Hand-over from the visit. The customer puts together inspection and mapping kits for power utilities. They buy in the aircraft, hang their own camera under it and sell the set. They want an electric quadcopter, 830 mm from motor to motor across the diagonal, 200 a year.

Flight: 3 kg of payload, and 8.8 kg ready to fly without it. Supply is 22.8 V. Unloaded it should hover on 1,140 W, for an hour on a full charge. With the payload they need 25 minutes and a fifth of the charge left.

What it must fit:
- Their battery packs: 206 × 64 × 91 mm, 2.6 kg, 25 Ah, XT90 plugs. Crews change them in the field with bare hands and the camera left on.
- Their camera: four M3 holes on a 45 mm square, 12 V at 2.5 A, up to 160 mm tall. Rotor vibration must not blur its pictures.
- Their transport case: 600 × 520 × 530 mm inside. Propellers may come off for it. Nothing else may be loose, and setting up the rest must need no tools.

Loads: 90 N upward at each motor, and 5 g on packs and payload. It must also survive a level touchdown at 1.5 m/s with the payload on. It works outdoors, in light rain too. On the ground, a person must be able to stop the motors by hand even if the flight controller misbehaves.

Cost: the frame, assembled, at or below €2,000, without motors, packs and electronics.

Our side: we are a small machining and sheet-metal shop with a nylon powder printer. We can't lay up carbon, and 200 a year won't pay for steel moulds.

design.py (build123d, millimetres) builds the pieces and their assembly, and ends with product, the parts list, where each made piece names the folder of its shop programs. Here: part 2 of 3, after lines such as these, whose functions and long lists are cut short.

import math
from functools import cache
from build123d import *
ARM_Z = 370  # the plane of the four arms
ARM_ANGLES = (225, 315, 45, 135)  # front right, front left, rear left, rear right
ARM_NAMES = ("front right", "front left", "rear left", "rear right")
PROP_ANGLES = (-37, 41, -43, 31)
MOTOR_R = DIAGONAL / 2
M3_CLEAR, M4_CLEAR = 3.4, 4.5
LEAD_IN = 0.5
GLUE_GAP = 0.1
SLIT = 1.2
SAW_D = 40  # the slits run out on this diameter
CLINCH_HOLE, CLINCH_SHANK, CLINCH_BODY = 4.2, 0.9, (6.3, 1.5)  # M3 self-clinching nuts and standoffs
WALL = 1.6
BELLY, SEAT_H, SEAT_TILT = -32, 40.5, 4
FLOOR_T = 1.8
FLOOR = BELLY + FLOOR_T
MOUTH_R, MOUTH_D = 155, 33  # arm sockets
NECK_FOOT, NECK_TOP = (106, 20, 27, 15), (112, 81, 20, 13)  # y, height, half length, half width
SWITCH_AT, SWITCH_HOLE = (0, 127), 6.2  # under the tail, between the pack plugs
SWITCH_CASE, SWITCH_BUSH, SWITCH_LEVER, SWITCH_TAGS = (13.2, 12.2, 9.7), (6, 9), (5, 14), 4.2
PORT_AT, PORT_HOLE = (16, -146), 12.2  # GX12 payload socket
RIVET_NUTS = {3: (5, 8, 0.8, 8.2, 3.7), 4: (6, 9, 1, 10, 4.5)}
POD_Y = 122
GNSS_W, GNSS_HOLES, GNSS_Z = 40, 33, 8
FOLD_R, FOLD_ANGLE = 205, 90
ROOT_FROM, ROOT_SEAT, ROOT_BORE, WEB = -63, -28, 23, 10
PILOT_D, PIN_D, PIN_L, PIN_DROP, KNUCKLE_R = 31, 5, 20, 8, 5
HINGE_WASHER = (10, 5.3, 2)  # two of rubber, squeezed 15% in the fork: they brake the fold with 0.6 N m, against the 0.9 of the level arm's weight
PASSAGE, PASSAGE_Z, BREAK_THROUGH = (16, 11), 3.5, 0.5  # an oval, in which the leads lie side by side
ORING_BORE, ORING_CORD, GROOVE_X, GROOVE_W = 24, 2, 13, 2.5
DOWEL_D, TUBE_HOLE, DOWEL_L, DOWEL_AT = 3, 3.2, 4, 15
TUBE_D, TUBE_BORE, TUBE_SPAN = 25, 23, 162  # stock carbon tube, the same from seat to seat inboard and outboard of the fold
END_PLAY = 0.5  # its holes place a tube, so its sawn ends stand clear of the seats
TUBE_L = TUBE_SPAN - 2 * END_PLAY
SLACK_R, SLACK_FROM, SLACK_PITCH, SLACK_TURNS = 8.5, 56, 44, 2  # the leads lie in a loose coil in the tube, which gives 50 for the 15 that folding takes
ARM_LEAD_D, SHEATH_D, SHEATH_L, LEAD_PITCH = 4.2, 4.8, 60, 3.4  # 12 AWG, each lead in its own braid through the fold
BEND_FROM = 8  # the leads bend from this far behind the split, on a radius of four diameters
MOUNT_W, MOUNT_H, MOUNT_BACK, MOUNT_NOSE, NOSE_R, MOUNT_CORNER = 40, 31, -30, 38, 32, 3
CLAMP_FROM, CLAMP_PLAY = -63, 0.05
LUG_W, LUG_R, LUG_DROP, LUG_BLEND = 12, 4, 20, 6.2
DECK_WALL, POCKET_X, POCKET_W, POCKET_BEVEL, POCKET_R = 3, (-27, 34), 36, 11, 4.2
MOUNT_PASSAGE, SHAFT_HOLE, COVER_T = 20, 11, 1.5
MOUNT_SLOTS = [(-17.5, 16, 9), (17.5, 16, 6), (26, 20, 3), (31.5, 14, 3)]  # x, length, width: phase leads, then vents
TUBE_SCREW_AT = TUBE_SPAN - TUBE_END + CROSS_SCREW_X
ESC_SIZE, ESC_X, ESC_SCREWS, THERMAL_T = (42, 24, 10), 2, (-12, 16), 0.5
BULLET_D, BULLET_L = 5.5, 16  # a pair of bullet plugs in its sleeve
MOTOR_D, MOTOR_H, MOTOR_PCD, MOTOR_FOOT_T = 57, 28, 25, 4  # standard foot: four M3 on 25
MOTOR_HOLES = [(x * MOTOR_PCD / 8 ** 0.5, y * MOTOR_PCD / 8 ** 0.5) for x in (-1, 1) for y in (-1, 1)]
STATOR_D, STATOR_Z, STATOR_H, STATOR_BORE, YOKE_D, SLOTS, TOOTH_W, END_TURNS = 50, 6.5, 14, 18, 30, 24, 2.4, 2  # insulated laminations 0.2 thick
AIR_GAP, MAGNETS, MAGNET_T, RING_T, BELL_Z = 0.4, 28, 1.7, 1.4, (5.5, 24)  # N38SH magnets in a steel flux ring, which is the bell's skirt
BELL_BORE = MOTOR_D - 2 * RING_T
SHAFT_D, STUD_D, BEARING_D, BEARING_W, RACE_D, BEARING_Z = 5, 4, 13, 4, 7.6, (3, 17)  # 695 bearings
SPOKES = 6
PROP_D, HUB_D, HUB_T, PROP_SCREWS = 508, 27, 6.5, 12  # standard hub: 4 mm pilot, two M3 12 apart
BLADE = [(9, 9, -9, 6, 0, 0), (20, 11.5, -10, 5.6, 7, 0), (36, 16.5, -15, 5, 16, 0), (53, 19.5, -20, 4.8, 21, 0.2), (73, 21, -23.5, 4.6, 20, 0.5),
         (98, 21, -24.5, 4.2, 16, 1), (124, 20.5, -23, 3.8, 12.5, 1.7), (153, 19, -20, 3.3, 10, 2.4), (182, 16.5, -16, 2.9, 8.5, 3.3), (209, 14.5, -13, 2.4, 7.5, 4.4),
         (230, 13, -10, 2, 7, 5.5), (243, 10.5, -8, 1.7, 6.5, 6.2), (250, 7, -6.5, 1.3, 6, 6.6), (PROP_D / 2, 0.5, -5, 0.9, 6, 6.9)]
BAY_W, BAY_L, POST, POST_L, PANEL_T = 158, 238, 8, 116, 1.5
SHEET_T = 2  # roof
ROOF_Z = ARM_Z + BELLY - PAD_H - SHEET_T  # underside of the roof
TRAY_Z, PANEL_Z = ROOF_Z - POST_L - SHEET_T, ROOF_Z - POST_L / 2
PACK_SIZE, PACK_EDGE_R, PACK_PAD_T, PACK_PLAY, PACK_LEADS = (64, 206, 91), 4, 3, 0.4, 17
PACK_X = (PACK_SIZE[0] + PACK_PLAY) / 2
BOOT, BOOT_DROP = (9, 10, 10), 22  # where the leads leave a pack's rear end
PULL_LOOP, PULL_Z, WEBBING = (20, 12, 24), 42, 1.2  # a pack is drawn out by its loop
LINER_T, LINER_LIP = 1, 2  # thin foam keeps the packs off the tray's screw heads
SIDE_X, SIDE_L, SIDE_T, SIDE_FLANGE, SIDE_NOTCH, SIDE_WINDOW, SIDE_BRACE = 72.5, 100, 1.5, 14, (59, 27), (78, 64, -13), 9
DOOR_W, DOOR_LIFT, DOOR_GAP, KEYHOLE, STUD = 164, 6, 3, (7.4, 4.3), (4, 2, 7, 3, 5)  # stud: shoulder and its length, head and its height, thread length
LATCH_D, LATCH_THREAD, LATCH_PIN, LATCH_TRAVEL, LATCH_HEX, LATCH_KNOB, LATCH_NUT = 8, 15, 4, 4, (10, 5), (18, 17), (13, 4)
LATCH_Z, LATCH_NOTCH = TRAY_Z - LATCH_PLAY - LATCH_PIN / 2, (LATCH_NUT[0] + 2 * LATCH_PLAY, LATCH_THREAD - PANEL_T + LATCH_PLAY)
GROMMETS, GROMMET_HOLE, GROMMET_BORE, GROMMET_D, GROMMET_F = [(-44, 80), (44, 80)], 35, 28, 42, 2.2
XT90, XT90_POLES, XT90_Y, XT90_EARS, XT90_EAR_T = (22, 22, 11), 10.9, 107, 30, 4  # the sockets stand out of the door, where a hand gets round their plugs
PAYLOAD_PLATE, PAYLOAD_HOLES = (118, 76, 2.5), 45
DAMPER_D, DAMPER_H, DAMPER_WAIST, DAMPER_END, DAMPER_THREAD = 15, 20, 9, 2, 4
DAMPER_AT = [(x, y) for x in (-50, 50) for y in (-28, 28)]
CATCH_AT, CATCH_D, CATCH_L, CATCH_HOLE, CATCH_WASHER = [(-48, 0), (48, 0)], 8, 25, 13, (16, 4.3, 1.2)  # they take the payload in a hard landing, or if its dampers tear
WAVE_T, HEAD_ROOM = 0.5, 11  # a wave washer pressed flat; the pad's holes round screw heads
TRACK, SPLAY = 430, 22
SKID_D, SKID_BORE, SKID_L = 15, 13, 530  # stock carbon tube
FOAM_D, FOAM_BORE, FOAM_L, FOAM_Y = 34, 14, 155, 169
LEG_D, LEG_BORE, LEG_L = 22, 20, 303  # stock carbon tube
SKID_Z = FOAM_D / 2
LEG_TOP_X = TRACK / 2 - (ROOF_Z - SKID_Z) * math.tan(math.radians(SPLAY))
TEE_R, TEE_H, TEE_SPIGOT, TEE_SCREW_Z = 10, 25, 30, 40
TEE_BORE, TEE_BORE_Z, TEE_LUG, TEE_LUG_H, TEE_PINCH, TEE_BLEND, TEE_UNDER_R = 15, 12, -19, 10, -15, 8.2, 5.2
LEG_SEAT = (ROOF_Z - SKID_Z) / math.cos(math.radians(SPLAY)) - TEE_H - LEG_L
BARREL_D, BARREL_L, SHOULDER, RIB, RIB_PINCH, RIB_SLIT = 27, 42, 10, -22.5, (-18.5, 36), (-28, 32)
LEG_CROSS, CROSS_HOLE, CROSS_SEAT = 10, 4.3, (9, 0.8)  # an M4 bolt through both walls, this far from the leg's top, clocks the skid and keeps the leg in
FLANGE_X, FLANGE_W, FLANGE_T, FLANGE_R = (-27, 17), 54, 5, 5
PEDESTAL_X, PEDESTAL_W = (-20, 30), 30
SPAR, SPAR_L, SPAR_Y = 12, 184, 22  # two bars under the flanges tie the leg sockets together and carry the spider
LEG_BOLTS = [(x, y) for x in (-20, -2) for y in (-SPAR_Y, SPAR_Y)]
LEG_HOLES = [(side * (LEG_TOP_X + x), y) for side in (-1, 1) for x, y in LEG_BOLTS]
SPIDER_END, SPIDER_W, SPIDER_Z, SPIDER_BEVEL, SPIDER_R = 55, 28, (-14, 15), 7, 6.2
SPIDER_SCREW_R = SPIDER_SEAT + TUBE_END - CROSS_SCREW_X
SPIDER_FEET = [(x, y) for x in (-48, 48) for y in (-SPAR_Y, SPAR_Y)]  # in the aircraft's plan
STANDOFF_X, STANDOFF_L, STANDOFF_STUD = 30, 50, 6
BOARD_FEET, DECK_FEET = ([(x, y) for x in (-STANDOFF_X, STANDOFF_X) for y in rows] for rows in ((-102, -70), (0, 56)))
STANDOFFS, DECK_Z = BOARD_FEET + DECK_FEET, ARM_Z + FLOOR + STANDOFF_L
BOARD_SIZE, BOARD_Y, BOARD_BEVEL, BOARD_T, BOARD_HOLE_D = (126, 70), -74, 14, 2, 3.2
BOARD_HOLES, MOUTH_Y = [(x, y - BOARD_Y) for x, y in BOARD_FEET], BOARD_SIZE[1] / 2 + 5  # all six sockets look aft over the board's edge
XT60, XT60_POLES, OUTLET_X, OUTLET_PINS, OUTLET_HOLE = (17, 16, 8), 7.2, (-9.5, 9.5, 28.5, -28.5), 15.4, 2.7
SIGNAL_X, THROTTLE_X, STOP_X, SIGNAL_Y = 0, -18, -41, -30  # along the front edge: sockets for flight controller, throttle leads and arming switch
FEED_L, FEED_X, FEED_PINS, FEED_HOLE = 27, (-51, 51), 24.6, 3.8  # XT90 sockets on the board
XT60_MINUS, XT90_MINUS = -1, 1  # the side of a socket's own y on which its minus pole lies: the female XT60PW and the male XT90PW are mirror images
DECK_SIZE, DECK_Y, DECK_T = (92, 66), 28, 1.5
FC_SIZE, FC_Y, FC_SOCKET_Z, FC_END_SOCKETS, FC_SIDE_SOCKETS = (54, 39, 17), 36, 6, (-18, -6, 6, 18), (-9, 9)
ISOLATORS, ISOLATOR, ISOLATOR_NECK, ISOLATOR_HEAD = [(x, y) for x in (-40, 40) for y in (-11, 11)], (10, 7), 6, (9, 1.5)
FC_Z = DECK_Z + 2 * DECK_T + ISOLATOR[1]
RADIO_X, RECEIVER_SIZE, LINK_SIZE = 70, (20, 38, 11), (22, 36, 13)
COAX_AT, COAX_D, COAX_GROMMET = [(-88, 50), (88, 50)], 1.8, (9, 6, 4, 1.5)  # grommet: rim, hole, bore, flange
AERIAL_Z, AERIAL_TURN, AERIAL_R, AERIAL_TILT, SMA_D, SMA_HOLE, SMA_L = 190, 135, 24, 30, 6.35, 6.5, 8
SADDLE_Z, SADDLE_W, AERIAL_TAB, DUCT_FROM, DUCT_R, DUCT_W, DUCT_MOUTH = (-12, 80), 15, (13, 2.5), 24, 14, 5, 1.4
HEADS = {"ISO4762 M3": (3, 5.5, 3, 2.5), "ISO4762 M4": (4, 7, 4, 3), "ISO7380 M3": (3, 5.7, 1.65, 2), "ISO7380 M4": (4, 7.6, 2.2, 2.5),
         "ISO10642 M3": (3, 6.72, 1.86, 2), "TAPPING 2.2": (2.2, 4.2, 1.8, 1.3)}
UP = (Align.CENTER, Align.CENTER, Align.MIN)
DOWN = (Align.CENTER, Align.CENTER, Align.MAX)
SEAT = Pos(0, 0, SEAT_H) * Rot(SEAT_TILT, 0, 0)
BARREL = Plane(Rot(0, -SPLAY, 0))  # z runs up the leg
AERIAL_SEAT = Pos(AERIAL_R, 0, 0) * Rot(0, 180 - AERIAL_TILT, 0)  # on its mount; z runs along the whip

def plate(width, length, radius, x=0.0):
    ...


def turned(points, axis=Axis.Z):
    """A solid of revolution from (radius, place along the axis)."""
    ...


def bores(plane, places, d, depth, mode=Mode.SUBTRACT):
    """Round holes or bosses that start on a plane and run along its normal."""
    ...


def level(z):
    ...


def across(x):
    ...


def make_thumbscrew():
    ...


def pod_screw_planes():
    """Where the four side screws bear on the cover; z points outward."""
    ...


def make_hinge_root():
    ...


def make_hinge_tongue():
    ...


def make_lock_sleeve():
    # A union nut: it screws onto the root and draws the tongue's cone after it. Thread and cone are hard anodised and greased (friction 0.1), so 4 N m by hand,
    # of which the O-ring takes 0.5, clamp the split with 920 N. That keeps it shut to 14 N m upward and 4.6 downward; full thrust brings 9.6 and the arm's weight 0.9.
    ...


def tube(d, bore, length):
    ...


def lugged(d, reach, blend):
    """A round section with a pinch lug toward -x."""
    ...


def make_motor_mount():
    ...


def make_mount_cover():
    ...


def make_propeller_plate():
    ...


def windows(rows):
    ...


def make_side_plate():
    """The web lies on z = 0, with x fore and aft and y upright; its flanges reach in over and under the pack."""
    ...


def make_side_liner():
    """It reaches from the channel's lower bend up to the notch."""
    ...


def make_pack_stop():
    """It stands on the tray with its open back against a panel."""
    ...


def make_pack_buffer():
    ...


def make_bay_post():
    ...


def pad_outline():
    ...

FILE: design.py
def make_pack_pad():
    with BuildPart() as pad:
        extrude(pad_outline(), PACK_PAD_T)
        with Locations((-SIDE_X, 0), (SIDE_X, 0)):  # room for the channels' flanges
            Box(2 * SIDE_FLANGE + 1, SIDE_L + 2, PACK_PAD_T, align=UP, mode=Mode.SUBTRACT)
        bores(level(0), DAMPER_AT + CATCH_AT, HEAD_ROOM, PACK_PAD_T)
    return pad.part


def make_pad_liner():
    with BuildPart() as liner:
        extrude(pad_outline(), LINER_T)
    return liner.part


def make_payload_plate():
    width, length, thick = PAYLOAD_PLATE
    with BuildPart() as carrier:
        extrude(plate(width, length, 7), thick)
        bores(level(0), DAMPER_AT, M4_CLEAR, thick)
        bores(level(0), CATCH_AT, CATCH_HOLE, thick)
        bores(level(0), [(x * PAYLOAD_HOLES / 2, y * PAYLOAD_HOLES / 2) for x in (-1, 1) for y in (-1, 1)], M3_CLEAR, thick)  # gimbal face: four M3 on a 45 square
        bores(level(0), [(0, 0)], 30, thick)
    return carrier.part


# ================================================================ landing gear
def span(limits, width, radius):
    return plate(limits[1] - limits[0], width, radius, sum(limits) / 2)


def spar_holes(places):
    """Those of the places that lie on the rear spar, about its middle."""
    return [(x, 0) for x, y in places if y > 0]


def make_leg_spar():
    with BuildPart() as spar:
        Box(SPAR_L, SPAR, SPAR, align=UP)
        bores(level(0), spar_holes(LEG_HOLES + SPIDER_FEET), 4, SPAR)
    return spar.part


def barrel_section():
    return lugged(BARREL_D, RIB, LUG_BLEND)


def make_leg_socket():
    bore, side = (LEG_D + CLAMP_PLAY) / 2, Plane(BARREL.location * Plane.XZ.location)
    with BuildPart() as socket:
        extrude(level(-FLANGE_T) * span(PEDESTAL_X, PEDESTAL_W, FLANGE_R), -BARREL_L)
        extrude(span(FLANGE_X, FLANGE_W, FLANGE_R), -FLANGE_T)
        split(bisect_by=BARREL.offset(-SHOULDER), keep=Keep.TOP)
        extrude(BARREL.offset(-SHOULDER) * barrel_section(), SHOULDER - BARREL_L)
        add(BARREL * turned([(0, -LEG_SEAT), (bore, -LEG_SEAT), (bore, LEAD_IN - BARREL_L), (bore + LEAD_IN, -BARREL_L), (0, -BARREL_L)]), mode=Mode.SUBTRACT)
        bores(level(0), LEG_BOLTS, M4_CLEAR, -FLANGE_T)
        with BuildSketch(side):
            with Locations((RIB_SLIT[0], -RIB_SLIT[1] - SAW_D / 2)):
                SlotCenterToCenter(SAW_D, SAW_D, rotation=90)
        extrude(amount=SLIT / 2, both=True, mode=Mode.SUBTRACT)
        bores(side, [(RIB_PINCH[0], -RIB_PINCH[1])], M3_CLEAR, LUG_W)
        bores(side, [(RIB_PINCH[0], -RIB_PINCH[1])], 3, -LUG_W)
        # the cross bolt, with a spot face for its head and one for its nut
        for way in (-1, 1):
            bores(side, [(0, -LEG_SEAT - LEG_CROSS)], CROSS_HOLE, way * BARREL_D / 2)
            bores(side.offset(way * BARREL_D / 2), [(0, -LEG_SEAT - LEG_CROSS)], CROSS_SEAT[0], -way * CROSS_SEAT[1])
    return socket.part


def tee_section():
    return lugged(LEG_D, TEE_LUG, TEE_BLEND)


def tee_side():
    """Seen along the skid: a round foot that widens into the leg, with the pinch lug inboard."""
    with BuildSketch() as side:
        with BuildLine():
            CenterArc((0, 0), TEE_R, 180, 180)
            Polyline((TEE_R, 0), (LEG_D / 2 + 1, TEE_H), (LEG_D / 2 + 1, TEE_H + TEE_SPIGOT), (TEE_LUG - 1, TEE_H + TEE_SPIGOT), (TEE_LUG - 1, 0), (-TEE_R, 0))
        make_face()
        with Locations((TEE_LUG - 1, 0)):
            Rectangle(1 - TEE_LUG, TEE_LUG_H, align=(Align.MIN, Align.CENTER))
        fillet(side.vertices().filter_by(lambda v: abs(v.Y + TEE_LUG_H / 2) < 0.01 and v.X > -TEE_R), TEE_UNDER_R)
    return side.sketch


def make_tee():
    top, spigot = TEE_H + TEE_SPIGOT, (LEG_BORE - GLUE_GAP) / 2
    with BuildPart() as tee:
        extrude(level(TEE_LUG_H / 2) * tee_section(), -TEE_LUG_H / 2 - TEE_R)
        add(turned([(0, 0), (LEG_D / 2, 0), (LEG_D / 2, TEE_H), (spigot, TEE_H), (spigot, top - LEAD_IN), (spigot - LEAD_IN, top), (0, top)]))
        extrude(Plane.XZ * tee_side(), LEG_D, both=True, mode=Mode.INTERSECT)
        bores(level(top), [(0, 0)], TEE_BORE, TEE_BORE_Z - top)
        bores(Plane.XZ.offset(-LEG_D), [(0, 0)], SKID_D + CLAMP_PLAY, 2 * LEG_D)
        Box(2 * LEG_D, 2 * LEG_D, SLIT, align=(Align.MAX, Align.CENTER, Align.CENTER), mode=Mode.SUBTRACT)
        bores(level(0), [(TEE_PINCH, 0)], M3_CLEAR, TEE_LUG_H)
        bores(level(0), [(TEE_PINCH, 0)], 3, -TEE_LUG_H)
        bores(across(0), [(0, TEE_SCREW_Z)], 3, LEG_D)
    return tee.part


def make_aerial_mount():
    """A saddle that is bonded on the leg, with a groove into which the coax snaps and a tab for the aerial; the leg runs up z."""
    (low, high), (width, thick), seat = SADDLE_Z, AERIAL_TAB, LEG_D / 2 + GLUE_GAP
    with BuildPart() as mount:
        with BuildSketch(level(low)):
            Circle(seat + WALL)
            Rectangle(LEG_D, SADDLE_W, align=(Align.MIN, Align.CENTER), mode=Mode.INTERSECT)
        extrude(amount=high - low)
        with BuildSketch(level(DUCT_FROM)):
            Rectangle(DUCT_R + COAX_D, DUCT_W, align=(Align.MIN, Align.CENTER))
            with Locations((DUCT_R, 0)):
                Circle(COAX_D / 2 + 0.1, mode=Mode.SUBTRACT)
                Rectangle(DUCT_W, DUCT_MOUTH, align=(Align.MIN, Align.CENTER), mode=Mode.SUBTRACT)
        extrude(amount=high - DUCT_FROM)
        with BuildSketch(Plane(AERIAL_SEAT)):
            Circle(width / 2)
            Rectangle(AERIAL_R, width, align=(Align.MIN, Align.CENTER))
            Circle(SMA_HOLE / 2, mode=Mode.SUBTRACT)
        extrude(amount=-thick)
        Cylinder(seat, 2 * high, mode=Mode.SUBTRACT)
    return mount.part


def make_foam_sleeve():
    return tube(FOAM_D, FOAM_BORE, FOAM_L)


# ================================================================ deck and board
def make_deck():
    with BuildPart() as deck:
        with BuildSketch():
            with Locations((0, DECK_Y)):
                RectangleRounded(*DECK_SIZE, 8)
            add(windows([(0, 0, 48, 32), (0, 39, 48, 26)]), mode=Mode.SUBTRACT)  # the first clears the spider's well
        extrude(amount=DECK_T)
        bores(level(0), DECK_FEET, M3_CLEAR, DECK_T)
        bores(level(0), [(x, y + FC_Y) for x, y in ISOLATORS], ISOLATOR_NECK, DECK_T)
    return deck.part


def make_controller_tray():
    with BuildPart() as tray:
        extrude(plate(DECK_SIZE[0], FC_SIZE[1], 6), DECK_T)
        bores(level(0), ISOLATORS, ISOLATOR_NECK, DECK_T)
    return tray.part


def make_power_board():
    with BuildPart() as board:
        with BuildSketch() as outline:
            Rectangle(*BOARD_SIZE)
            chamfer(outline.vertices().group_by(Axis.Y)[0], BOARD_BEVEL)
        extrude(amount=BOARD_T)
        bores(level(0), BOARD_HOLES, BOARD_HOLE_D, BOARD_T)
        bores(level(0), [(x + side * XT90_POLES / 2, MOUTH_Y - FEED_PINS) for x in FEED_X for side in (-1, 1)], FEED_HOLE, BOARD_T)
        bores(level(0), [(x + side * XT60_POLES / 2, MOUTH_Y - OUTLET_PINS) for x in OUTLET_X for side in (-1, 1)], OUTLET_HOLE, BOARD_T)
    return board.part


# ================================================================ bought: carbon tubes
# Their maker cuts them to length and drills them, bare, in one clamping: a jig with hardened bushes, a mandrel inside, a carbide drill, and all holes measured from one end to 0.1.
# Nothing is drilled at assembly. The holes leave a pin or screw 0.1 of play each way, within which motors and skids are set true before the clamps are drawn up.
def make_arm_tube():
    """x runs from the seat in the hinge."""
    with BuildPart() as arm:
        with Locations((END_PLAY, 0, 0)):
            add(tube(TUBE_D, TUBE_BORE, TUBE_L), rotation=(0, 90, 0))
        bores(level(0), [(DOWEL_AT, 0)], TUBE_HOLE, -TUBE_D)
        bores(level(0), [(TUBE_SCREW_AT, 0)], TUBE_HOLE, TUBE_D)
    return arm.part


def make_leg():
    with BuildPart() as leg:
        add(tube(LEG_D, LEG_BORE, LEG_L))
        bores(across(0), [(0, TEE_SCREW_Z - TEE_H)], TUBE_HOLE, LEG_D)
        bores(Plane.XZ.offset(-LEG_D), [(0, LEG_L - LEG_CROSS)], CROSS_HOLE, 2 * LEG_D)
    return leg.part


def make_skid():
    return tube(SKID_D, SKID_BORE, SKID_L)


# ================================================================ bought: motor and propeller
def make_motor_base():
    top, hub, seat = BEARING_Z[1] + BEARING_W, STATOR_BORE / 2, BEARING_D / 2
    with BuildPart() as base:
        add(turned([(seat, 0), (18, 0), (STATOR_D / 2, MOTOR_FOOT_T - 1), (STATOR_D / 2, MOTOR_FOOT_T), (hub + 1, MOTOR_FOOT_T), (hub + 1, STATOR_Z), (hub, STATOR_Z), (hub, top), (seat, top),
                    (seat, BEARING_Z[1]), (seat - 1, BEARING_Z[1]), (seat - 1, BEARING_Z[0] + BEARING_W), (seat, BEARING_Z[0] + BEARING_W)]))
        with BuildSketch():
            with PolarLocations(-MOUNT_SLOTS[0][0], 4):
                RectangleRounded(8, 15, 3)
        extrude(amount=MOTOR_FOOT_T, mode=Mode.SUBTRACT)
        bores(level(0), MOTOR_HOLES, 3, MOTOR_FOOT_T)
    return base.part


@cache
def make_motor_stator():
    with BuildPart() as stator:
        with BuildSketch(level(STATOR_Z)):
            Circle(STATOR_D / 2)
            Circle(STATOR_D / 2 - 1, mode=Mode.SUBTRACT)
            with PolarLocations(STATOR_D / 2, SLOTS, 180 / SLOTS):
                Rectangle(4, 1.4, mode=Mode.SUBTRACT)
            with PolarLocations((STATOR_D + YOKE_D) / 4 - 0.5, SLOTS):
                Rectangle((STATOR_D - YOKE_D) / 2, TOOTH_W)
            Circle(YOKE_D / 2)
            Circle(STATOR_BORE / 2, mode=Mode.SUBTRACT)
        extrude(amount=STATOR_H)
    return stator.part


def make_motor_winding():
    inner, outer = YOKE_D / 2 + 0.2, STATOR_D / 2 - 1.2
    with BuildPart() as winding:
        with BuildSketch(Plane.XZ):
            with Locations(((inner + outer) / 2, STATOR_Z + STATOR_H / 2)):
                RectangleRounded(outer - inner, STATOR_H + 2 * END_TURNS, 2)
        revolve(axis=Axis.Z)
        with Locations((0, 0, STATOR_Z + STATOR_H / 2)):
            with PolarLocations((inner + outer) / 2, SLOTS):
                Box(12, TOOTH_W, STATOR_H, mode=Mode.SUBTRACT)
            with PolarLocations(outer, SLOTS, 180 / SLOTS):
                Box(12, 0.9, 2 * STATOR_H, mode=Mode.SUBTRACT)
    return winding.part


def make_motor_bell():
    r, seat, shoulder, hub = MOTOR_D / 2, BELL_BORE / 2, BELL_Z[1], BEARING_Z[1] + BEARING_W + 0.5
    with BuildPart() as bell:
        add(turned([(seat, shoulder), (r, shoulder), (r - 1.5, shoulder + 1.5), (11, MOTOR_H - 1.2), (11, MOTOR_H), (SHAFT_D / 2, MOTOR_H), (SHAFT_D / 2, hub), (10, hub),
                    (10, MOTOR_H - 3.4), (seat - RING_T, shoulder - 0.6), (seat - RING_T, shoulder - 2), (seat, shoulder - 2)]))
        with BuildSketch(level(shoulder - 1)) as windows:
            Circle(r - 3.5)
            Circle(13, mode=Mode.SUBTRACT)
            with PolarLocations(r / 2, SPOKES):
                Rectangle(r, 4, mode=Mode.SUBTRACT)
            fillet(windows.vertices(), 2)
        extrude(amount=MOTOR_H, mode=Mode.SUBTRACT)
        bores(level(MOTOR_H), [(-PROP_SCREWS / 2, 0), (PROP_SCREWS / 2, 0)], 3, -5.5)
    return bell.part


def make_motor_magnets():
    face, (skirt, shoulder) = STATOR_D / 2 + AIR_GAP, BELL_Z
    with BuildPart() as magnets:
        with BuildSketch(level(skirt)):  # the steel flux ring
            Circle(MOTOR_D / 2)
            Circle(BELL_BORE / 2, mode=Mode.SUBTRACT)
        extrude(amount=shoulder - skirt)
        with BuildSketch(level(STATOR_Z - 0.5)):
            with PolarLocations(face + MAGNET_T / 2, MAGNETS):
                Rectangle(MAGNET_T + 0.02, 4.6)
        extrude(amount=STATOR_H + 1)
    return magnets.part


def make_motor_shaft():
    r, top, clip = SHAFT_D / 2, BEARING_Z[1] + BEARING_W, BEARING_Z[0] - 0.7
    return turned([(0, 0.8), (r, 0.8), (r, clip), (2, clip), (2, clip + 0.7), (r, clip + 0.7), (r, top), (r + 1, top), (r + 1, top + 0.5), (r, top + 0.5), (r, MOTOR_H), (STUD_D / 2, MOTOR_H),
                   (STUD_D / 2, MOTOR_H + HUB_T + 2), (STUD_D / 2 - 0.4, MOTOR_H + HUB_T + 2.4), (0, MOTOR_H + HUB_T + 2.4)])


def make_motor_clip():
    with BuildPart() as clip:
        add(tube(7.4, 4, 0.7))
        with Locations((3, 0, 0)):
            Box(6, 3.2, 2, mode=Mode.SUBTRACT)
    return clip.part


def aerofoil(radius, lead, trail, thick, angle, rise, hand):
    """The section of a blade; near the hub it swells into an oval."""
    oval, slope, points = max(1 - (radius - BLADE[0][0]) / 40, 0), math.tan(math.radians(angle)), []
    for k in range(16):
        t = 2 * math.pi * k / 16
        share = (1 + math.cos(t)) / 2
        y = trail + (lead - trail) * share
        half = thick / 2 * math.sin(t) * (1 + 0.55 * (1 - oval) * math.cos(t))
        camber = (1 - oval) * 0.16 * (lead - trail) * share * (1 - share)
        points.append((radius, hand * y, HUB_T / 2 + rise + y * slope + half + camber))
    return Wire([Edge.make_spline(points, periodic=True, parameters=list(range(17)))])


def propeller(hand):
    blade = Solid.make_loft([aerofoil(*row, hand) for row in BLADE])
    with BuildPart() as prop:
        Cylinder(HUB_D / 2, HUB_T, align=UP)
        fillet(prop.edges().filter_by(GeomType.CIRCLE), 1)
        add([blade, Rot(0, 0, 180) * blade])
        bores(level(0), [(0, 0)], STUD_D + 0.05, HUB_T)
        bores(level(0), [(-PROP_SCREWS / 2, 0), (PROP_SCREWS / 2, 0)], 3.2, HUB_T)
    return prop.part


# ================================================================ bought: electrics
def case(size, radius=2.0):
    with BuildPart() as box:
        extrude(plate(size[0], size[1], radius), size[2])
        chamfer(box.edges().group_by(Axis.Z)[-1], radius / 3)
    return box.part


def make_speed_controller():
    with BuildPart() as esc:
        add(case(ESC_SIZE))
        bores(level(0), [(x - ESC_X, 0) for x in ESC_SCREWS], 3, 5)
    return esc.part


def make_thermal_pad():
    with BuildPart() as pad:
        Box(ESC_SIZE[0] - 2, ESC_SIZE[1] - 2, THERMAL_T, align=UP)
        bores(level(0), [(x - ESC_X, 0) for x in ESC_SCREWS], M3_CLEAR, THERMAL_T)
    return pad.part


def make_flight_controller():
    with BuildPart() as unit:
        add(case(FC_SIZE, 3))
        for side in (-1, 1):  # its keyed sockets
            with Locations(*[(x, side * FC_SIZE[1] / 2, FC_SOCKET_Z) for x in FC_END_SOCKETS]):
                Box(9, 2, 4.5, mode=Mode.SUBTRACT)
            with Locations(*[(side * FC_SIZE[0] / 2, y, FC_SOCKET_Z) for y in FC_SIDE_SOCKETS]):
                Box(2, 9, 4.5, mode=Mode.SUBTRACT)
    return unit.part


def make_gnss_module():
    with BuildPart() as module:
        extrude(plate(GNSS_W, GNSS_W, 3), 1.6)
        Box(25, 25, 7.6, align=UP)  # ceramic patch aerial
        with Locations((0, NECK_TOP[0] - POD_Y, 0)):
            Box(11, 5, 4, align=DOWN)  # keyed socket
        bores(level(0), [(x * GNSS_HOLES / 2, y * GNSS_HOLES / 2) for x in (-1, 1) for y in (-1, 1)], 2.4, 1.6)
    return module.part


def make_pack():
    with BuildPart() as pack:
        Box(*PACK_SIZE, align=UP)
        fillet(pack.edges(), PACK_EDGE_R)
        with Locations(*[(side * PACK_LEADS, (PACK_SIZE[1] + BOOT[1]) / 2, PACK_SIZE[2] - BOOT_DROP) for side in (-1, 1)]):
            Box(*BOOT)
        with BuildSketch(Plane.YZ):
            with Locations(((PACK_SIZE[1] + PULL_LOOP[1] - WEBBING) / 2, PULL_Z)):
                RectangleRounded(*PULL_LOOP[1:], 4)
                RectangleRounded(PULL_LOOP[1] - 2 * WEBBING, PULL_LOOP[2] - 2 * WEBBING, 4 - WEBBING, mode=Mode.SUBTRACT)
        extrude(amount=PULL_LOOP[0] / 2, both=True)
    return pack.part


def keyed(size, minus, inset=0.0):
    """The face of an XT plug, which fits one way: as on all of the Amass XT series, the side with two corners cut off is minus and the square side plus."""
    with BuildSketch() as face:
        Rectangle(size[0] - 2 * inset, size[1] - 2 * inset)
        chamfer(face.vertices().filter_by(lambda v: v.X * minus > 0), size[1] / 4 - inset / 2)
    return face.sketch


def xt_socket(width, height, length, minus):
    """Its mouth lies on x = 0 and looks along +x."""
    with BuildPart() as socket:
        extrude(across(0) * keyed((width, height), minus), -length)
        extrude(across(0) * keyed((width, height), minus, 1), -length / 2, mode=Mode.SUBTRACT)
    return socket.part


def xt_plug(width, height, length, minus):
    with BuildPart() as plug:
        extrude(across(0) * keyed((width, height), minus, 0.98), 0.5 - length / 2)
        extrude(across(0) * keyed((width, height), minus), 0.7 * length)
    return plug.part


def make_pack_socket():
    with BuildPart() as socket:
        add(xt_socket(XT90[0], XT90[2], XT90[1], XT90_MINUS))
        with BuildSketch(level(XT90[2] / 2)):
            with Locations((-XT90[1] + 4, 0)):
                SlotCenterToCenter(XT90_EARS, 8, rotation=90)
        extrude(amount=-XT90_EAR_T)
        bores(level(XT90[2] / 2), [(-XT90[1] + 4, side * XT90_EARS / 2) for side in (-1, 1)], M3_CLEAR, -XT90_EAR_T)
    return socket.part


def make_aerial():
    """SMA bulkhead with a rubber whip screwed on; its shoulder lies on z = 0."""
    return turned([(0, -SMA_L), (SMA_D / 2, -SMA_L), (SMA_D / 2, 0), (4.5, 0), (4.5, 12), (4, 13), (4, 30), (3, 78), (2, 80), (0, 80)])


def make_payload_socket():
    """GX12 socket with female contacts; the floor's inner face lies on z = 0."""
    contacts = [(x, y) for x in (-1.9, 1.9) for y in (-1.9, 1.9)]
    with BuildPart() as socket:
        add(turned([(0, -6.5), (6, -6.5), (6, -2), (7.5, -2), (7.5, 0), (6, 0), (6, 9.5), (0, 9.5)]))
        bores(level(9.5), contacts, 1, -6.5)
        bores(level(-6.5), contacts, 1, -3.5, Mode.ADD)  # solder cups
    return socket.part


def make_arming_switch():
    """The floor's inner face lies on z = 0."""
    (bush, length), (cap, lever) = SWITCH_BUSH, SWITCH_LEVER
    with BuildPart() as switch:
        Box(*SWITCH_CASE, align=DOWN)
        add(turned([(0, 0), (bush / 2, 0), (bush / 2, length), (cap / 2 - 1, length), (cap / 2, length + lever - 1), (cap / 2 - 1, length + lever), (0, length + lever)]))
        with Locations((0, 0, -SWITCH_CASE[2])):
            with GridLocations(4.7, 4.8, 3, 2):
                Box(0.8, 2, SWITCH_TAGS, align=DOWN)
    return switch.part

# ================================================================ bought: fasteners and rubber parts
def screw(kind, length):
    d, head, high, key = HEADS[kind]
    shank = [(0, -length), (0.38 * d, -length), (d / 2, 0.12 * d - length)]
    if kind.startswith("ISO10642"):
        crest, top = [(d / 2, -high), (head / 2, 0), (0, 0)], 0
    elif kind.startswith("ISO4762"):
        crest, top = [(d / 2, 0), (head / 2, 0), (head / 2, 0.9 * high), (0.45 * head, high), (0, high)], high
    else:
        crest, top = [(d / 2, 0), (head / 2, 0), (head / 2, 0.2 * high), (0.42 * head, 0.6 * high), (0.25 * head, high), (0, high)], high
    with BuildPart() as piece:
        add(turned(shank + crest))
        with BuildSketch(level(top)):
            RegularPolygon(key / 2, 6, major_radius=False)
        extrude(amount=-0.55 * high, mode=Mode.SUBTRACT)
    return piece.part


def nut(d, flats, height):
    with BuildPart() as piece:
        with BuildSketch():
            RegularPolygon(flats / 2, 6, major_radius=False)
            Circle(d / 2, mode=Mode.SUBTRACT)
        extrude(amount=height)
    return piece.part


def clinch_nut():
    (body, high), shank = CLINCH_BODY, CLINCH_HOLE / 2
    return turned([(1.5, -CLINCH_SHANK), (shank, -CLINCH_SHANK), (shank, 0), (body / 2, 0), (body / 2, high), (1.5, high)])


def make_door_stud():
    """A shoulder screw; its shoulder stands on z = 0."""
    shoulder, length, head, high, thread = STUD
    with BuildPart() as stud:
        add(turned([(0, -thread), (1.2, -thread), (1.5, 0.3 - thread), (1.5, 0), (shoulder / 2, 0), (shoulder / 2, length), (head / 2, length), (head / 2, length + high - LEAD_IN),
                    (head / 2 - LEAD_IN, length + high), (0, length + high)]))
        with BuildSketch(level(length + high)):
            RegularPolygon(1, 6, major_radius=False)
        extrude(amount=-0.55 * high, mode=Mode.SUBTRACT)
    return stud.part


def make_latch_body():
    """Index plunger; its hexagon seats on z = 0."""
    with BuildPart() as body:
        Cylinder(LATCH_D / 2, LATCH_THREAD, align=DOWN)
        chamfer(body.edges().group_by(Axis.Z)[0], LEAD_IN)
        add(nut(LATCH_PIN, *LATCH_HEX))
        Cylinder(LATCH_PIN / 2 + 0.03, 4 * LATCH_THREAD, mode=Mode.SUBTRACT)
    return body.part


def make_latch_plunger():
    pin, knob, tip, low, high = LATCH_PIN / 2, LATCH_KNOB[0] / 2, -LATCH_THREAD - LATCH_TRAVEL, LATCH_HEX[1] + 0.3, LATCH_KNOB[1]
    return turned([(0, tip), (pin - 0.3, tip), (pin, tip + 0.3), (pin, low), (0.6 * knob, low), (0.6 * knob, low + 0.35 * high), (knob, low + 0.6 * high), (knob, low + 0.75 * high), (0.5 * knob, low + high), (0, low + high)])


def rivet_nut(d):
    """As sold, before it is set; its head's underside lies on z = 0."""
    hole, head, high, length, thread = RIVET_NUTS[d]
    body, neck = hole / 2 - 0.05, d / 2 + 0.35
    return turned([(neck, high), (head / 2, high), (head / 2, 0), (body, 0), (body, 0.4 - length), (body - 0.4, -length), (d / 2, -length), (d / 2, thread - length), (neck, thread - length)])


def dowel(d, length):
    return turned([(0, 0), (0.4 * d, 0), (d / 2, 0.1 * d), (d / 2, length - 0.1 * d), (0.4 * d, length), (0, length)])


def o_ring(bore, cord):
    with BuildPart() as seal:
        Torus((bore + cord) / 2, cord / 2)
    return seal.part


def make_wing_screw():
    with BuildPart() as wing:  # DIN 316 M4 x 12
        add(turned([(0, -12), (1.6, -12), (2, -11.6), (2, 0), (4, 0), (3.5, 4.6), (0, 4.6)]))
        with BuildSketch(Plane.XZ):
            with Locations((-6.7, 7.2), (6.7, 7.2)):
                Circle(3.3)
            Polygon((-3, 1), (3, 1), (9, 4.9), (4.4, 9.5), (1.5, 4), (-1.5, 4), (-4.4, 9.5), (-9, 4.9), align=None)
        extrude(amount=1, both=True)
    return wing.part


def make_standoff():
    with BuildPart() as standoff:
        with BuildSketch():
            RegularPolygon(5.5 / 2, 6, major_radius=False)
        extrude(amount=STANDOFF_L)
        Cylinder(1.5, STANDOFF_STUD, align=DOWN)
        bores(level(STANDOFF_L), [(0, 0)], 3, -6)
    return standoff.part


def rubber_grommet(outside, hole, inside, flange, panel):
    """The panel's underside lies on z = 0."""
    rim, groove, bore = outside / 2, hole / 2, inside / 2
    with BuildPart() as grommet:
        add(turned([(bore, -flange), (rim, -flange), (rim, 0), (groove, 0), (groove, panel), (rim, panel), (rim, panel + flange), (bore, panel + flange)]))
        fillet((grommet.edges().group_by(Axis.Z)[0] + grommet.edges().group_by(Axis.Z)[-1]).filter_by(GeomType.CIRCLE), 0.8)
    return grommet.part


def make_lead_bush():
    """Lines the phase leads' slot in a motor mount; its flange lies under z = 0."""
    _, length, width = MOUNT_SLOTS[0]
    with BuildPart() as bush:
        for grow, height, mode in ((3, -1, Mode.ADD), (0.5, DECK_WALL, Mode.ADD), (-2.4, DECK_WALL, Mode.SUBTRACT), (-2.4, -1, Mode.SUBTRACT)):
            with BuildSketch():
                SlotOverall(length + grow, width + grow, rotation=90)
            extrude(amount=height, mode=mode)
    return bush.part


def make_isolator():
    """A hollow silicone ball with a neck and a head at each end; the deck's top lies on z = 0."""
    (ball, gap), neck, (head, high), wall = ISOLATOR, ISOLATOR_NECK / 2, ISOLATOR_HEAD, 0.8
    with BuildPart() as isolator:
        with BuildSketch(Plane.XZ.shift_origin((0, 0, gap / 2))) as section:
            with BuildLine():
                Polyline((ball / 2 - wall, 0), (ball / 2 - wall - 0.3, gap / 2 - 2), (neck - 1, gap / 2 - wall), (neck - 1, gap / 2 + DECK_T + high), (neck, gap / 2 + DECK_T + high), (head / 2, gap / 2 + DECK_T + 0.5),
                         (head / 2, gap / 2 + DECK_T), (neck, gap / 2 + DECK_T), (neck, gap / 2), (head / 2 - 0.5, gap / 2))
                TangentArc((ball / 2, 0), (head / 2 - 0.5, gap / 2), tangent=(0, 1))
                mirror(about=Plane.XZ)
            make_face()
        revolve(section.sketch, Axis.Z)
    return isolator.part


def make_payload_damper():
    r, top = DAMPER_D / 2, DAMPER_H - DAMPER_END
    with BuildPart() as damper:
        with BuildSketch(Plane.XZ):
            with BuildLine():
                Polyline((r, DAMPER_END), (r, 0), (0, 0), (0, DAMPER_H), (r, DAMPER_H), (r, top))
                ThreePointArc((r, top), (DAMPER_WAIST / 2, DAMPER_H / 2), (r, DAMPER_END))
            make_face()
        revolve(axis=Axis.Z)
        bores(level(0), [(0, 0)], 4, DAMPER_THREAD)
        bores(level(DAMPER_H), [(0, 0)], 4, -DAMPER_THREAD)
    return damper.part


# ================================================================ places
CENTRE = Pos(0, 0, ARM_Z)
ARMS = [CENTRE * Rot(0, 0, a) for a in ARM_ANGLES]
FOLDS = [arm * Pos(FOLD_R, 0, 0) for arm in ARMS]
MOUNTS = [arm * Pos(MOTOR_R, 0, 0) for arm in ARMS]
COVERS = [mount * Pos(0, 0, -MOUNT_H / 2 - COVER_T) for mount in MOUNTS]
MOTORS = [mount * Pos(0, 0, MOUNT_H / 2) for mount in MOUNTS]
ROTORS = [motor * Rot(0, 0, blade - arm) for motor, blade, arm in zip(MOTORS, PROP_ANGLES, ARM_ANGLES)]
HUBS = [rotor * Pos(0, 0, MOTOR_H) for rotor in ROTORS]
SPIDER, BOARD, CONTROLLER = ARMS[2], Pos(0, BOARD_Y, DECK_Z), Pos(0, FC_Y, FC_Z)
OUTLETS = [BOARD * Pos(x, MOUTH_Y, BOARD_T + XT60[2] / 2) * Rot(0, 0, 90) for x in OUTLET_X]
FEEDS = [BOARD * Pos(x, MOUTH_Y, BOARD_T + XT90[2] / 2) * Rot(0, 0, 90) for x in FEED_X]
HATCH = CENTRE * SEAT
POD = CENTRE * Pos(0, POD_Y, NECK_TOP[1])
SIDES = [Rot(0, 0, 0), Rot(0, 0, 180)]
HIPS = [side * Pos(LEG_TOP_X, 0, ROOF_Z) for side in SIDES]
TEES = [side * Pos(TRACK / 2, 0, SKID_Z) * BARREL.location for side in SIDES]
PANELS = [side * Pos(0, -BAY_L / 2, PANEL_Z) * Rot(90, 0, 0) for side in SIDES]
LATCH = PANELS[1] * Pos(0, LATCH_Z - PANEL_Z, PANEL_T)
SADDLES = [tee * Pos(0, 0, AERIAL_Z) * Rot(0, 0, hand * AERIAL_TURN) for tee, hand in zip(TEES, (1, -1))]
CROSSINGS = [hip * BARREL.location * Pos(0, 0, -LEG_SEAT - LEG_CROSS) * Rot(90, 0, 0) for hip in HIPS]
INLETS = [Pos(x, XT90_Y + XT90[1] - 4, ROOF_Z - XT90[2] / 2) * Rot(0, 0, 90) for x, _ in GROMMETS]
TRAY_TOP, PLATE_Z = TRAY_Z + SHEET_T, TRAY_Z - DAMPER_H - PAYLOAD_PLATE[2]
STOPS = [side * Pos(0, -BAY_L / 2, TRAY_TOP) for side in SIDES]
PACK_Z = TRAY_TOP + PACK_PAD_T + LINER_T
GNSS_AT = [(x * GNSS_HOLES / 2, y * GNSS_HOLES / 2) for x in (-1, 1) for y in (-1, 1)]
ALONG_X, ALONG_Y, AGAINST_Y = Rot(0, 90, 0), Rot(-90, 0, 0), Rot(90, 0, 0)


def point(place, x=0.0, y=0.0, z=0.0):
    return [round(v, 2) for v in (place * Pos(x, y, z)).position]


def way(place, x=0.0, y=0.0, z=0.0):
    return [round(v, 5) for v in ((place * Pos(x, y, z)).position - place.position).normalized()]


def copies(name, count, first=1):
    return [f"{name}-{k}" for k in range(first, first + count)]


def share(name, each, k):
    """The copies that belong to arm or leg k, counted from 0."""
    return copies(name, each, each * k + 1)


def put(names, start=(0, 0, 1), travel=20, **more):
    return {"put": [names] if isinstance(names, str) else names, "from": list(start), "travel": travel, **more}


def tapped(d, places, z0, z1, male=False, pitch=None):
    return [{"male": male, "d": d, "pitch": pitch or {3: 0.5, 4: 0.7}[d], "from": [x, y, z0], "to": [x, y, z1]} for x, y in places]


def cable(d, colour, *stations):
    """stations: (body, place, point, direction), the last two in that place's own frame."""
    return {"d": d, "finish": f"{colour} rubber", "through": [[body, point(place, *p), way(place, *w)] for body, place, p, w in stations]}


def lead(d, colour, *stations):
    """A cable that stays on the frame; its places are about the crossing of the arms."""
    return cable(d, colour, *[("frame", CENTRE, p, w) for p, w in stations])


def arm_harness(k):
    arm, ahead, back, up, down = f"arm {ARM_NAMES[k]}", (1, 0, 0), (-1, 0, 0), (0, 0, 1), (0, 0, -1)
    esc_in, esc_out, esc_z, slot_x = ESC_X - ESC_SIZE[0] / 2, ESC_X + ESC_SIZE[0] / 2, THERMAL_T + (ESC_SIZE[2] - MOUNT_H) / 2, MOUNT_SLOTS[0][0]
    side, rear, lane, over = math.copysign(1, OUTLET_X[k]), k > 1, THROTTLE_X + 2.5 * (k - 1.5), BOARD_T + 12

    def coil(phase):
        angles = [math.radians(phase + 90 * q) for q in range(4 * SLACK_TURNS + 1)]
        return [(arm, FOLDS[k], (SLACK_FROM + q * SLACK_PITCH / 4, SLACK_R * math.cos(a), SLACK_R * math.sin(a)), (SLACK_PITCH / math.tau, -SLACK_R * math.sin(a), SLACK_R * math.cos(a))) for q, a in enumerate(angles)]

    def fold(y):
        return [(body, FOLDS[k], (x, y, PASSAGE_Z), ahead) for body, x in (("frame", -SHEATH_L / 2), ("frame", -BEND_FROM), (arm, BEND_FROM), (arm, SHEATH_L / 2))]

    def run(well, y, phase):
        """Down the spider's well, along the root tube, through the fold and round the coil."""
        return [("frame", ARMS[k], (well, y, SPIDER_Z[1] - 1), down), ("frame", ARMS[k], (SPIDER_SCREW_R - 1, y, 0), ahead), ("frame", FOLDS[k], (ROOT_FROM, y, 0), ahead), *fold(y), *coil(phase)]

    def bullets(x, y, z, way):
        return [(arm, MOUNTS[k], (x + way[0] * step, y, z), way) for step in (0, BULLET_L)]

    cables = []
    for pole, colour in ((1, "red"), (-1, "black")):
        swing = [("frame", CENTRE, (side * 17 - 2 * pole, -3 - 2 * pole * side, DECK_Z - ARM_Z + 7), (-side, 0.6, 0))] if rear else []
        plugs = bullets(POCKET_X[0] - BULLET_L - 2, -pole * 3.2, esc_z + 4.5, ahead)
        cables += [cable(ARM_LEAD_D, colour, ("frame", OUTLETS[k], (0.7 * XT60[0], pole * XT60_POLES / 2, 0), ahead), *swing, *run(7, -pole * LEAD_PITCH, 90 + 90 * pole), *plugs,
                         (arm, MOUNTS[k], (esc_in, -pole * 3.2, esc_z + 2.8), ahead)), cable(BULLET_D, colour, *plugs), cable(SHEATH_D, "black", *fold(-pole * LEAD_PITCH))]
    cables.append(cable(2, "white", ("frame", BOARD, (lane, SIGNAL_Y, BOARD_T + 4), up), ("frame", BOARD, (lane, SIGNAL_Y + 8, over), (0, 1, 0)), ("frame", BOARD, (lane, MOUTH_Y, over), (0, 1, 0)), *run(3, 0, 270),
                        (arm, MOUNTS[k], (POCKET_X[0], 0, esc_z + 1.5), ahead), (arm, MOUNTS[k], (esc_in, 0, esc_z), ahead)))
    for n in (-1, 0, 1):  # the phase leads loop back over the controller, so that the cover comes down far enough to unplug them
        plugs = bullets(esc_out - 13, n * (BULLET_D + 0.1), 5, back)
        cables += [cable(3, "black", (arm, MOUNTS[k], (esc_out, n * 3.2, esc_z - 1), ahead), (arm, MOUNTS[k], (esc_out + 9, n * 3.2, esc_z + 8), up), (arm, MOUNTS[k], (esc_out, n * 3.6, esc_z + 17), back), *plugs,
                         (arm, MOUNTS[k], (slot_x, n * 4, MOUNT_H / 2), up), (arm, MOTORS[k], (slot_x, n * 4, STATOR_Z - END_TURNS), up)), cable(BULLET_D, "black", *plugs)]
    return cables


def body_harness():
    up, down, fore, aft = (0, 0, 1), (0, 0, -1), (0, -1, 0), (0, 1, 0)
    top, front, port_z, fc_z, fc_x = DECK_Z + BOARD_T - ARM_Z, BOARD_Y - BOARD_SIZE[1] / 2, ROOF_Z - XT90[2] / 2 - ARM_Z, FC_Z + FC_SOCKET_Z - ARM_Z, FC_SIZE[0] / 2 - 1
    boot_y, boot_z, mouth_y, plug = PACK_SIZE[1] / 2 + BOOT[1], PACK_Z + PACK_SIZE[2] - BOOT_DROP - ARM_Z, XT90_Y + XT90[1] - 4, 0.7 * XT90[1]
    tail_y, bend, (port_x, port_y), (near, far) = mouth_y + plug, (port_z - boot_z) / 2, PORT_AT, [FC_Y + y for y in FC_SIDE_SOCKETS]
    leads = []
    for side, (x, y), feed_x in zip((-1, 1), GROMMETS, FEED_X):
        for pole, colour in ((1, "red"), (-1, "black")):
            boot, pin, lane = side * PACK_X + pole * PACK_LEADS, x + pole * XT90_POLES / 2, side * (DECK_SIZE[0] / 2 + 11) + pole * 3
            leads.append(lead(5, colour, ((boot, boot_y, boot_z), aft), ((boot, tail_y, boot_z), aft), (((boot + pin) / 2, tail_y + bend, boot_z + bend), (pin - boot, 0, 2 * bend)), ((pin, tail_y, port_z), fore)))
            leads.append(lead(5, colour, ((pin, mouth_y - XT90[1], port_z), fore), ((pin, y + 17, port_z), fore), ((pin, y, port_z + 17), up), ((pin, y, -2), up), ((lane, y - 26, top - 1), fore), ((lane, 20, top), fore),
                              ((feed_x + pole * XT90_POLES / 2, BOARD_Y + MOUTH_Y + plug, top + XT90[2] / 2), fore)))
    for side, size in ((-1, RECEIVER_SIZE), (1, LINK_SIZE)):
        for colour, dy in (("black", -1.5), ("white", 1.5), ("red", 0))[:2 if side < 0 else 3]:  # the receiver gets its 5 V from the power board
            leads.append(lead(1.2, colour, ((side * RADIO_X, 8 + dy, FLOOR + size[2]), up), ((side * (RADIO_X - 3), 14 + dy, top), up), ((side * (RADIO_X - 18), near - 3 + dy, fc_z), (-side, 0.3, 0)),
                              ((side * fc_x, near + dy, fc_z), (-side, 0, 0))))
    for (x, y), side, size, saddle in zip(COAX_AT, (-1, 1), (RECEIVER_SIZE, LINK_SIZE), SADDLES[::-1]):
        inside = [((side * RADIO_X, size[1] / 2, FLOOR + 6), aft), ((x - side * 6, y - 9, FLOOR + 10), (side, 1.5, 0)), ((x, y, FLOOR + 2), down), ((x, y, BELLY - 8), down)]
        leads.append(cable(COAX_D, "black", *[("frame", CENTRE, p, w) for p, w in inside], *[("frame", saddle, (DUCT_R, 0, z), down) for z in (SADDLE_Z[1], DUCT_FROM)], ("frame", saddle * AERIAL_SEAT, (0, 0, -SMA_L), up)))
    signal_y, low, tags = BOARD_Y + SIGNAL_Y, FLOOR + 3, FLOOR + SWITCH_CASE[2] + SWITCH_TAGS
    nose = lambda x, z: [((x, port_y, -4), down), ((x, port_y, z), down)]
    return leads + [
        lead(3, "grey", ((SIGNAL_X + 2, signal_y, top + 4), up), ((SIGNAL_X + 2, signal_y + 13, top + 16), aft), ((-fc_x - 16, 0, fc_z + 5), aft), ((-fc_x - 16, far - 12, fc_z + 5), aft), ((-fc_x, far, fc_z), (1, 0, 0))),
        lead(2.5, "white", ((SIGNAL_X - 5, signal_y, top + 4), up), ((SIGNAL_X - 5, signal_y + 9, top + 12.5), aft), ((FC_END_SOCKETS[2], -30, top + 13), aft), ((FC_END_SOCKETS[2], FC_Y - FC_SIZE[1] / 2 + 1, fc_z), aft)),
        lead(3, "red", ((port_x, front - 3, top + 3), fore), *nose(port_x - 1.9, FLOOR + 10)),
        lead(2, "grey", ((fc_x, far, fc_z), (1, 0, 0)), ((fc_x + 16, far - 12, fc_z + 5), fore), ((fc_x + 16, -50, fc_z + 1), fore), ((port_x + 9, front - 3, top + 6), (-0.3, -1, -0.3)), *nose(port_x + 1.9, FLOOR + 10)),
        lead(3.5, "black", ((FC_END_SOCKETS[2], FC_Y + FC_SIZE[1] / 2 - 1, fc_z), aft), ((0, 88, fc_z), aft), ((0, NECK_FOOT[0] + 4, 56), up), ((0, NECK_TOP[0], NECK_TOP[1] - 8), up), ((0, NECK_TOP[0], NECK_TOP[1] + GNSS_Z - 4), up)),
        lead(2.5, "grey", ((STOP_X, front + 1, top + 2), fore), ((STOP_X + 6, front - 9, top - 8), down), ((-14, front + 12, low), aft), ((-14, SWITCH_AT[1] - 45, low), aft),
             ((SWITCH_AT[0], SWITCH_AT[1] - 9, tags + 9), aft), ((*SWITCH_AT, tags), down)),
        # the receiver's own lead to the power board: 5 V, ground and the stop channel
        lead(2, "red", ((1 - BOARD_SIZE[0] / 2, BOARD_Y - 8, top + 2), (-1, 0, 0)), ((-RADIO_X - 1, BOARD_Y + 1, top + 1), aft), ((-RADIO_X - 1, -30, top), aft),
             ((-RADIO_X, -12, 4), down), ((-RADIO_X, -12, FLOOR + RECEIVER_SIZE[2]), down)),
    ]


def arm_steps(k):
    n, colour, twin = k + 1, ("Red", "Black")[k // 2], k % 2 + 1
    out, left, right, down = way(ARMS[k], 1), way(ARMS[k], 0, 1), way(ARMS[k], 0, -1), (0, 0, -1)
    motor = [f"Motor {part}-{n}" for part in ("base", "stator", "winding", "bell", "magnets", "shaft", "clip")] + share("Motor bearing", 2, k) + share("Motor race", 2, k)
    return [
        {"group": f"cover {n}", "steps": [{"put": [f"{colour} mount cover-{twin}"]}, put(f"Thermal pad-{n}"), put(f"Speed controller-{n}"), put(share("Controller screw", 2, k), down)]},
        {"group": f"mount {n}", "steps": [{"put": [f"{colour} motor mount-{twin}"]}, put(f"Lead bush-{n}", down, 35), put(motor), put(share("Motor screw", 4, k), down, 40), put(f"@cover {n}", down, 30), put(share("Cover screw", 4, k), down)]},
        {"group": f"tongue {n}", "steps": [{"put": [f"Hinge tongue-{n}"]}, put(f"Fold bush-{n + 4}", out, 50), put(f"Sleeve O-ring-{n}", out, 40), put(f"Arm tube-{n}", out, 40), put(f"Tube dowel-{n}", down)]},
        {"group": f"arm {n}", "steps": [{"put": [f"Hinge root-{n}"]}, put(f"Fold bush-{n}", way(ARMS[k], -1), 70), put(f"Root tube-{n}", way(ARMS[k], -1), 40), put(f"Root dowel-{n}", down),
                                        put(f"@tongue {n}", out), put(share("Hinge washer", 2, k), down), put(f"Hinge pin-{n}", left, 30), put(f"Lock sleeve-{n}", out, 200),
                                        put(f"@mount {n}", out, 40), put(f"Mount cross screw-{n}"), put(f"Mount pinch screw-{n}", left)]},
        put(f"@arm {n}", out, MOUTH_R), put(f"Root screw-{n}", travel=50)]


def leg_steps(k):
    n, along, up_leg = k + 1, way(TEES[k], 0, 1), way(TEES[k], 0, 0, 1)
    return [
        {"group": f"leg {n}", "steps": [{"put": [f"Tee-{n}"]}, put(f"Skid-{n}", along, 290), put(f"Tee pinch screw-{n}", up_leg, 60), put(f"Red foam-{n}", (0, -1, 0), 190), put(f"Black foam-{n}", (0, 1, 0), 190),
                                        put(f"Leg-{n}", up_leg, 40), put(f"Tee cross screw-{n}", way(TEES[k], 1)), put(f"Aerial mount-{n}", way(SADDLES[k], 1)),
                                        put(f"Aerial-{n}", way(SADDLES[k] * AERIAL_SEAT, 0, 0, 1)), put(f"Aerial nut-{n}", way(SADDLES[k] * AERIAL_SEAT, 0, 0, -1), 7)]},
        put(f"@leg {n}", way(TEES[k], 0, 0, -1), 40), put(f"Leg cross bolt-{n}", way(HIPS[k], 0, -1), 35), put(f"Leg cross nut-{n}", way(HIPS[k], 0, 1)), put(f"Leg pinch screw-{n}", way(HIPS[k], 0, -1))]


def side_steps(k):
    top, bottom = copies("Side stud", 2, 2 * k + 1), copies("Side stud", 2, 2 * k + 5)
    return [{"group": f"side {k + 1}", "steps": [{"put": [f"Side plate-{k + 1}"]}, put(top, (0, 0, -1)), put(bottom), put(f"Side liner-{k + 1}", way(SIDES[k], 1))]}, put(f"@side {k + 1}", (0, 0, -1), 130)]


def stop_steps(k):
    return [{"put": [f"Pack stop-{k + 1}"]}, put(f"Pack buffer-{k + 3}", way(STOPS[k], 0, 1))]


def assembly_order():
    down, fore, aft, off_seat = (0, 0, -1), (0, -1, 0), (0, 1, 0), way(HATCH, 0, 0, 1)
    unplug = [[0, 12, 0], [0, 0, 60]]
    return [
        # bay and landing gear
        {"put": ["Bay roof-1"]}, put(copies("Roof standoff", 8), down), put(copies("Socket nut", 4)), put(copies("Grommet", 2)), put(copies("Pack socket", 2), down), put(copies("Socket screw", 4), down),
        put(copies("Leg socket", 2), down), put(copies("Leg spar", 2), down, 50), put(copies("Leg bolt", 8)), put(copies("Pack buffer", 2), down),
        *side_steps(0), *side_steps(1), put(copies("Bay post", 4), down), put(copies("Side nut", 4) + copies("Post screw", 4)),
        {"group": "tray", "steps": [
            {"put": ["Bay tray-1"]}, put(copies("Payload damper", 4) + copies("Catch pillar", 2), down), put(copies("Wave washer", 4)), put(copies("Damper screw", 4) + copies("Pillar screw", 2)),
            put("Payload plate-1", down), put(copies("Payload plate screw", 4), down), put(copies("Catch washer", 2), down), put(copies("Catch screw", 2), down), put("Pack pad-1"), put("Pad liner-1")]},
        put("@tray", down), put(copies("Side nut", 4, 5) + copies("Wing screw", 4), down),
        {"group": "front stop", "steps": stop_steps(0)}, put("@front stop", fore, 30), put(copies("Stop screw", 2), down), put("Front panel-1", fore), put(copies("Panel screw", 4), fore), put(copies("Door stud", 4), aft),
        *leg_steps(0), *leg_steps(1),
        # shell, spider and arms; everything inside goes down through the hatch opening
        {"group": "shell", "steps": [
            {"put": ["Body-1"]}, put(copies("Hatch nut", 3), off_seat), put(copies("Neck nut", 2)),
            {"put": ["Arming switch-1"], "path": [[0, 0, 24], [0, -90, 0], [0, 0, 80]]}, {"put": ["Payload socket-1"], "path": [[0, 0, 14], [0, 60, 0], [0, 0, 80]]},
            put(["Switch nut-1", "Payload socket nut-1"], down, 25), put(copies("Coax grommet", 2), down),
            *[{"put": [name], "path": [[0, 0, 5], [-side * 20, 0, 0], [0, 0, 80]]} for name, side in (("Receiver-1", -1), ("Data link-1", 1))]]},
        put(copies("Belly rail", 2)), put("@shell", travel=100), put(copies("Standoff", 8), travel=90), put(copies("Spider spacer", 4), travel=90), put("Arm spider-1", travel=70), put(copies("Spider screw", 4), travel=90),
        *[step for k in range(4) for step in arm_steps(k)], put(copies("Spider pinch screw", 4), travel=60),
        # electrics
        {"group": "board", "steps": [{"put": ["Power board-1"]}, put(copies("Arm socket", 4) + copies("Feed socket", 2))]},
        {"put": ["@board"], "path": [[0, 0, 0.5], [0, 45, 0], [0, 0, 60]]}, put(copies("Board screw", 4), travel=60),
        {"put": copies("Arm plug", 4), "path": unplug}, {"put": copies("Feed plug", 2), "path": unplug},
        {"group": "deck", "steps": [{"put": ["Deck-1"]}, put(copies("Isolator", 4))]},
        put("@deck", travel=60), put(copies("Deck screw", 4), travel=60), put("Controller tray-1", travel=50), put("Flight controller-1", travel=50),
        put("Pod base-1"), put(copies("Neck screw", 2)), put("Satellite receiver-1"), put(copies("Receiver screw", 4)), put("Pod cover-1", travel=30),
        *[put(f"Pod screw-{k + 1}", way(plane.location, 0, 0, 1)) for k, plane in enumerate(pod_screw_planes())],
        # the packs slide in from behind, with the payload left on; the door is hung on its studs, and then its latch is fitted
        put(copies("Battery pack", 2), aft, 230),
        {"group": "door", "steps": [*stop_steps(1), put("Rear panel-1", aft), put(copies("Door screw", 2), aft)]},
        {"put": ["@door"], "path": [[0, 0, DOOR_LIFT], [0, 40, 0]]}, put("Latch nut-1", down), put(["Latch body-1", "Latch plunger-1"], aft, 25), put(copies("Pack plug", 2), aft, 30),
        {"group": "hatch", "steps": [{"put": ["Hatch-1"]}, put(["Large chevron-1", "Small chevron-1"], off_seat), put("Hatch gasket-1", way(HATCH, 0, 0, -1))]},
        put("@hatch", off_seat),
        *[step for n in (1, 2, 3) for step in ({"group": f"thumbscrew {n}", "steps": [{"put": [f"Thumbscrew-{n}"]}, put(f"Thumbscrew O-ring-{n}", way(HATCH, 0, 0, -1))]}, put(f"@thumbscrew {n}", off_seat))],
        put(copies("Anticlockwise propeller", 2) + copies("Clockwise propeller", 2)), put(copies("Propeller plate", 4)), put(copies("Propeller screw", 8))]


def made(folder, material, finish, **more):
    return {"folder": folder, "material": material, "finish": finish, **more}


def bought(name, material, finish, grams, **more):
    return {"bought": name, "material": material, "finish": finish, "grams": grams, **more}


ALU, HARD_ALU, SHEET_ALU, LAMINATE, CARBON_FIBRE = "aluminium 6061-T6", "aluminium 7075-T6", "aluminium 5052-H32", "phenolic laminate", "carbon fibre and epoxy"
WHITE, RED, CARBON, BLACK_ANODISED, RED_ANODISED = "#f2f1ec paint", "#cf1a1c paint", "#33312f plastic", "#262626 anodised", "#b8301f anodised"
PLUNGER = "index plunger M8x1, pin 4, travel 4, no rest position"
MOTOR = "brushless outrunner motor 5014, 360 KV, 6S, 45 A, shaft 4"

if __name__ == "__main__":
    mount, cover, foam = make_motor_mount(), make_mount_cover(), make_foam_sleeve()
    root, tongue, sleeve, arm_tube, sleeve_ring = make_hinge_root(), make_hinge_tongue(), make_lock_sleeve(), make_arm_tube(), o_ring(ORING_BORE, ORING_CORD)
    motor_base, stator, winding, bell, magnets, shaft, clip = make_motor_base(), make_motor_stator(), make_motor_winding(), make_motor_bell(), make_motor_magnets(), make_motor_shaft(), make_motor_clip()
    bearing, race = tube(BEARING_D, RACE_D + 0.1, BEARING_W), tube(RACE_D, SHAFT_D, BEARING_W)
    left_hand, right_hand, prop_plate = propeller(-1), propeller(1), make_propeller_plate()
    esc, thermal_pad, pin, washer, tube_dowel = make_speed_controller(), make_thermal_pad(), dowel(PIN_D, PIN_L), tube(*HINGE_WASHER), dowel(DOWEL_D, DOWEL_L)
    leg_socket, spar, leg, tee, skid = make_leg_socket(), make_leg_spar(), make_leg(), make_tee(), make_skid()
    post, pack, wing_screw, aerial, aerial_mount = make_bay_post(), make_pack(), make_wing_screw(), make_aerial(), make_aerial_mount()
    grommet, coax_grommet = rubber_grommet(GROMMET_D, GROMMET_HOLE, GROMMET_BORE, GROMMET_F, SHEET_T), rubber_grommet(*COAX_GROMMET, FLOOR_T)
    side_plate, side_liner, pack_stop, pack_buffer, door_stud = make_side_plate(), make_side_liner(), make_pack_stop(), make_pack_buffer(), make_door_stud()
    pack_socket, feed_socket, pack_plug = make_pack_socket(), xt_socket(XT90[0], XT90[2], FEED_L, XT90_MINUS), xt_plug(XT90[0], XT90[2], XT90[1], XT90_MINUS)
    arm_socket, arm_plug = xt_socket(XT60[1], XT60[2], XT60[0], XT60_MINUS), xt_plug(XT60[1], XT60[2], XT60[0], XT60_MINUS)
    thumbscrew, standoff, isolator, damper = make_thumbscrew(), make_standoff(), make_isolator(), make_payload_damper()
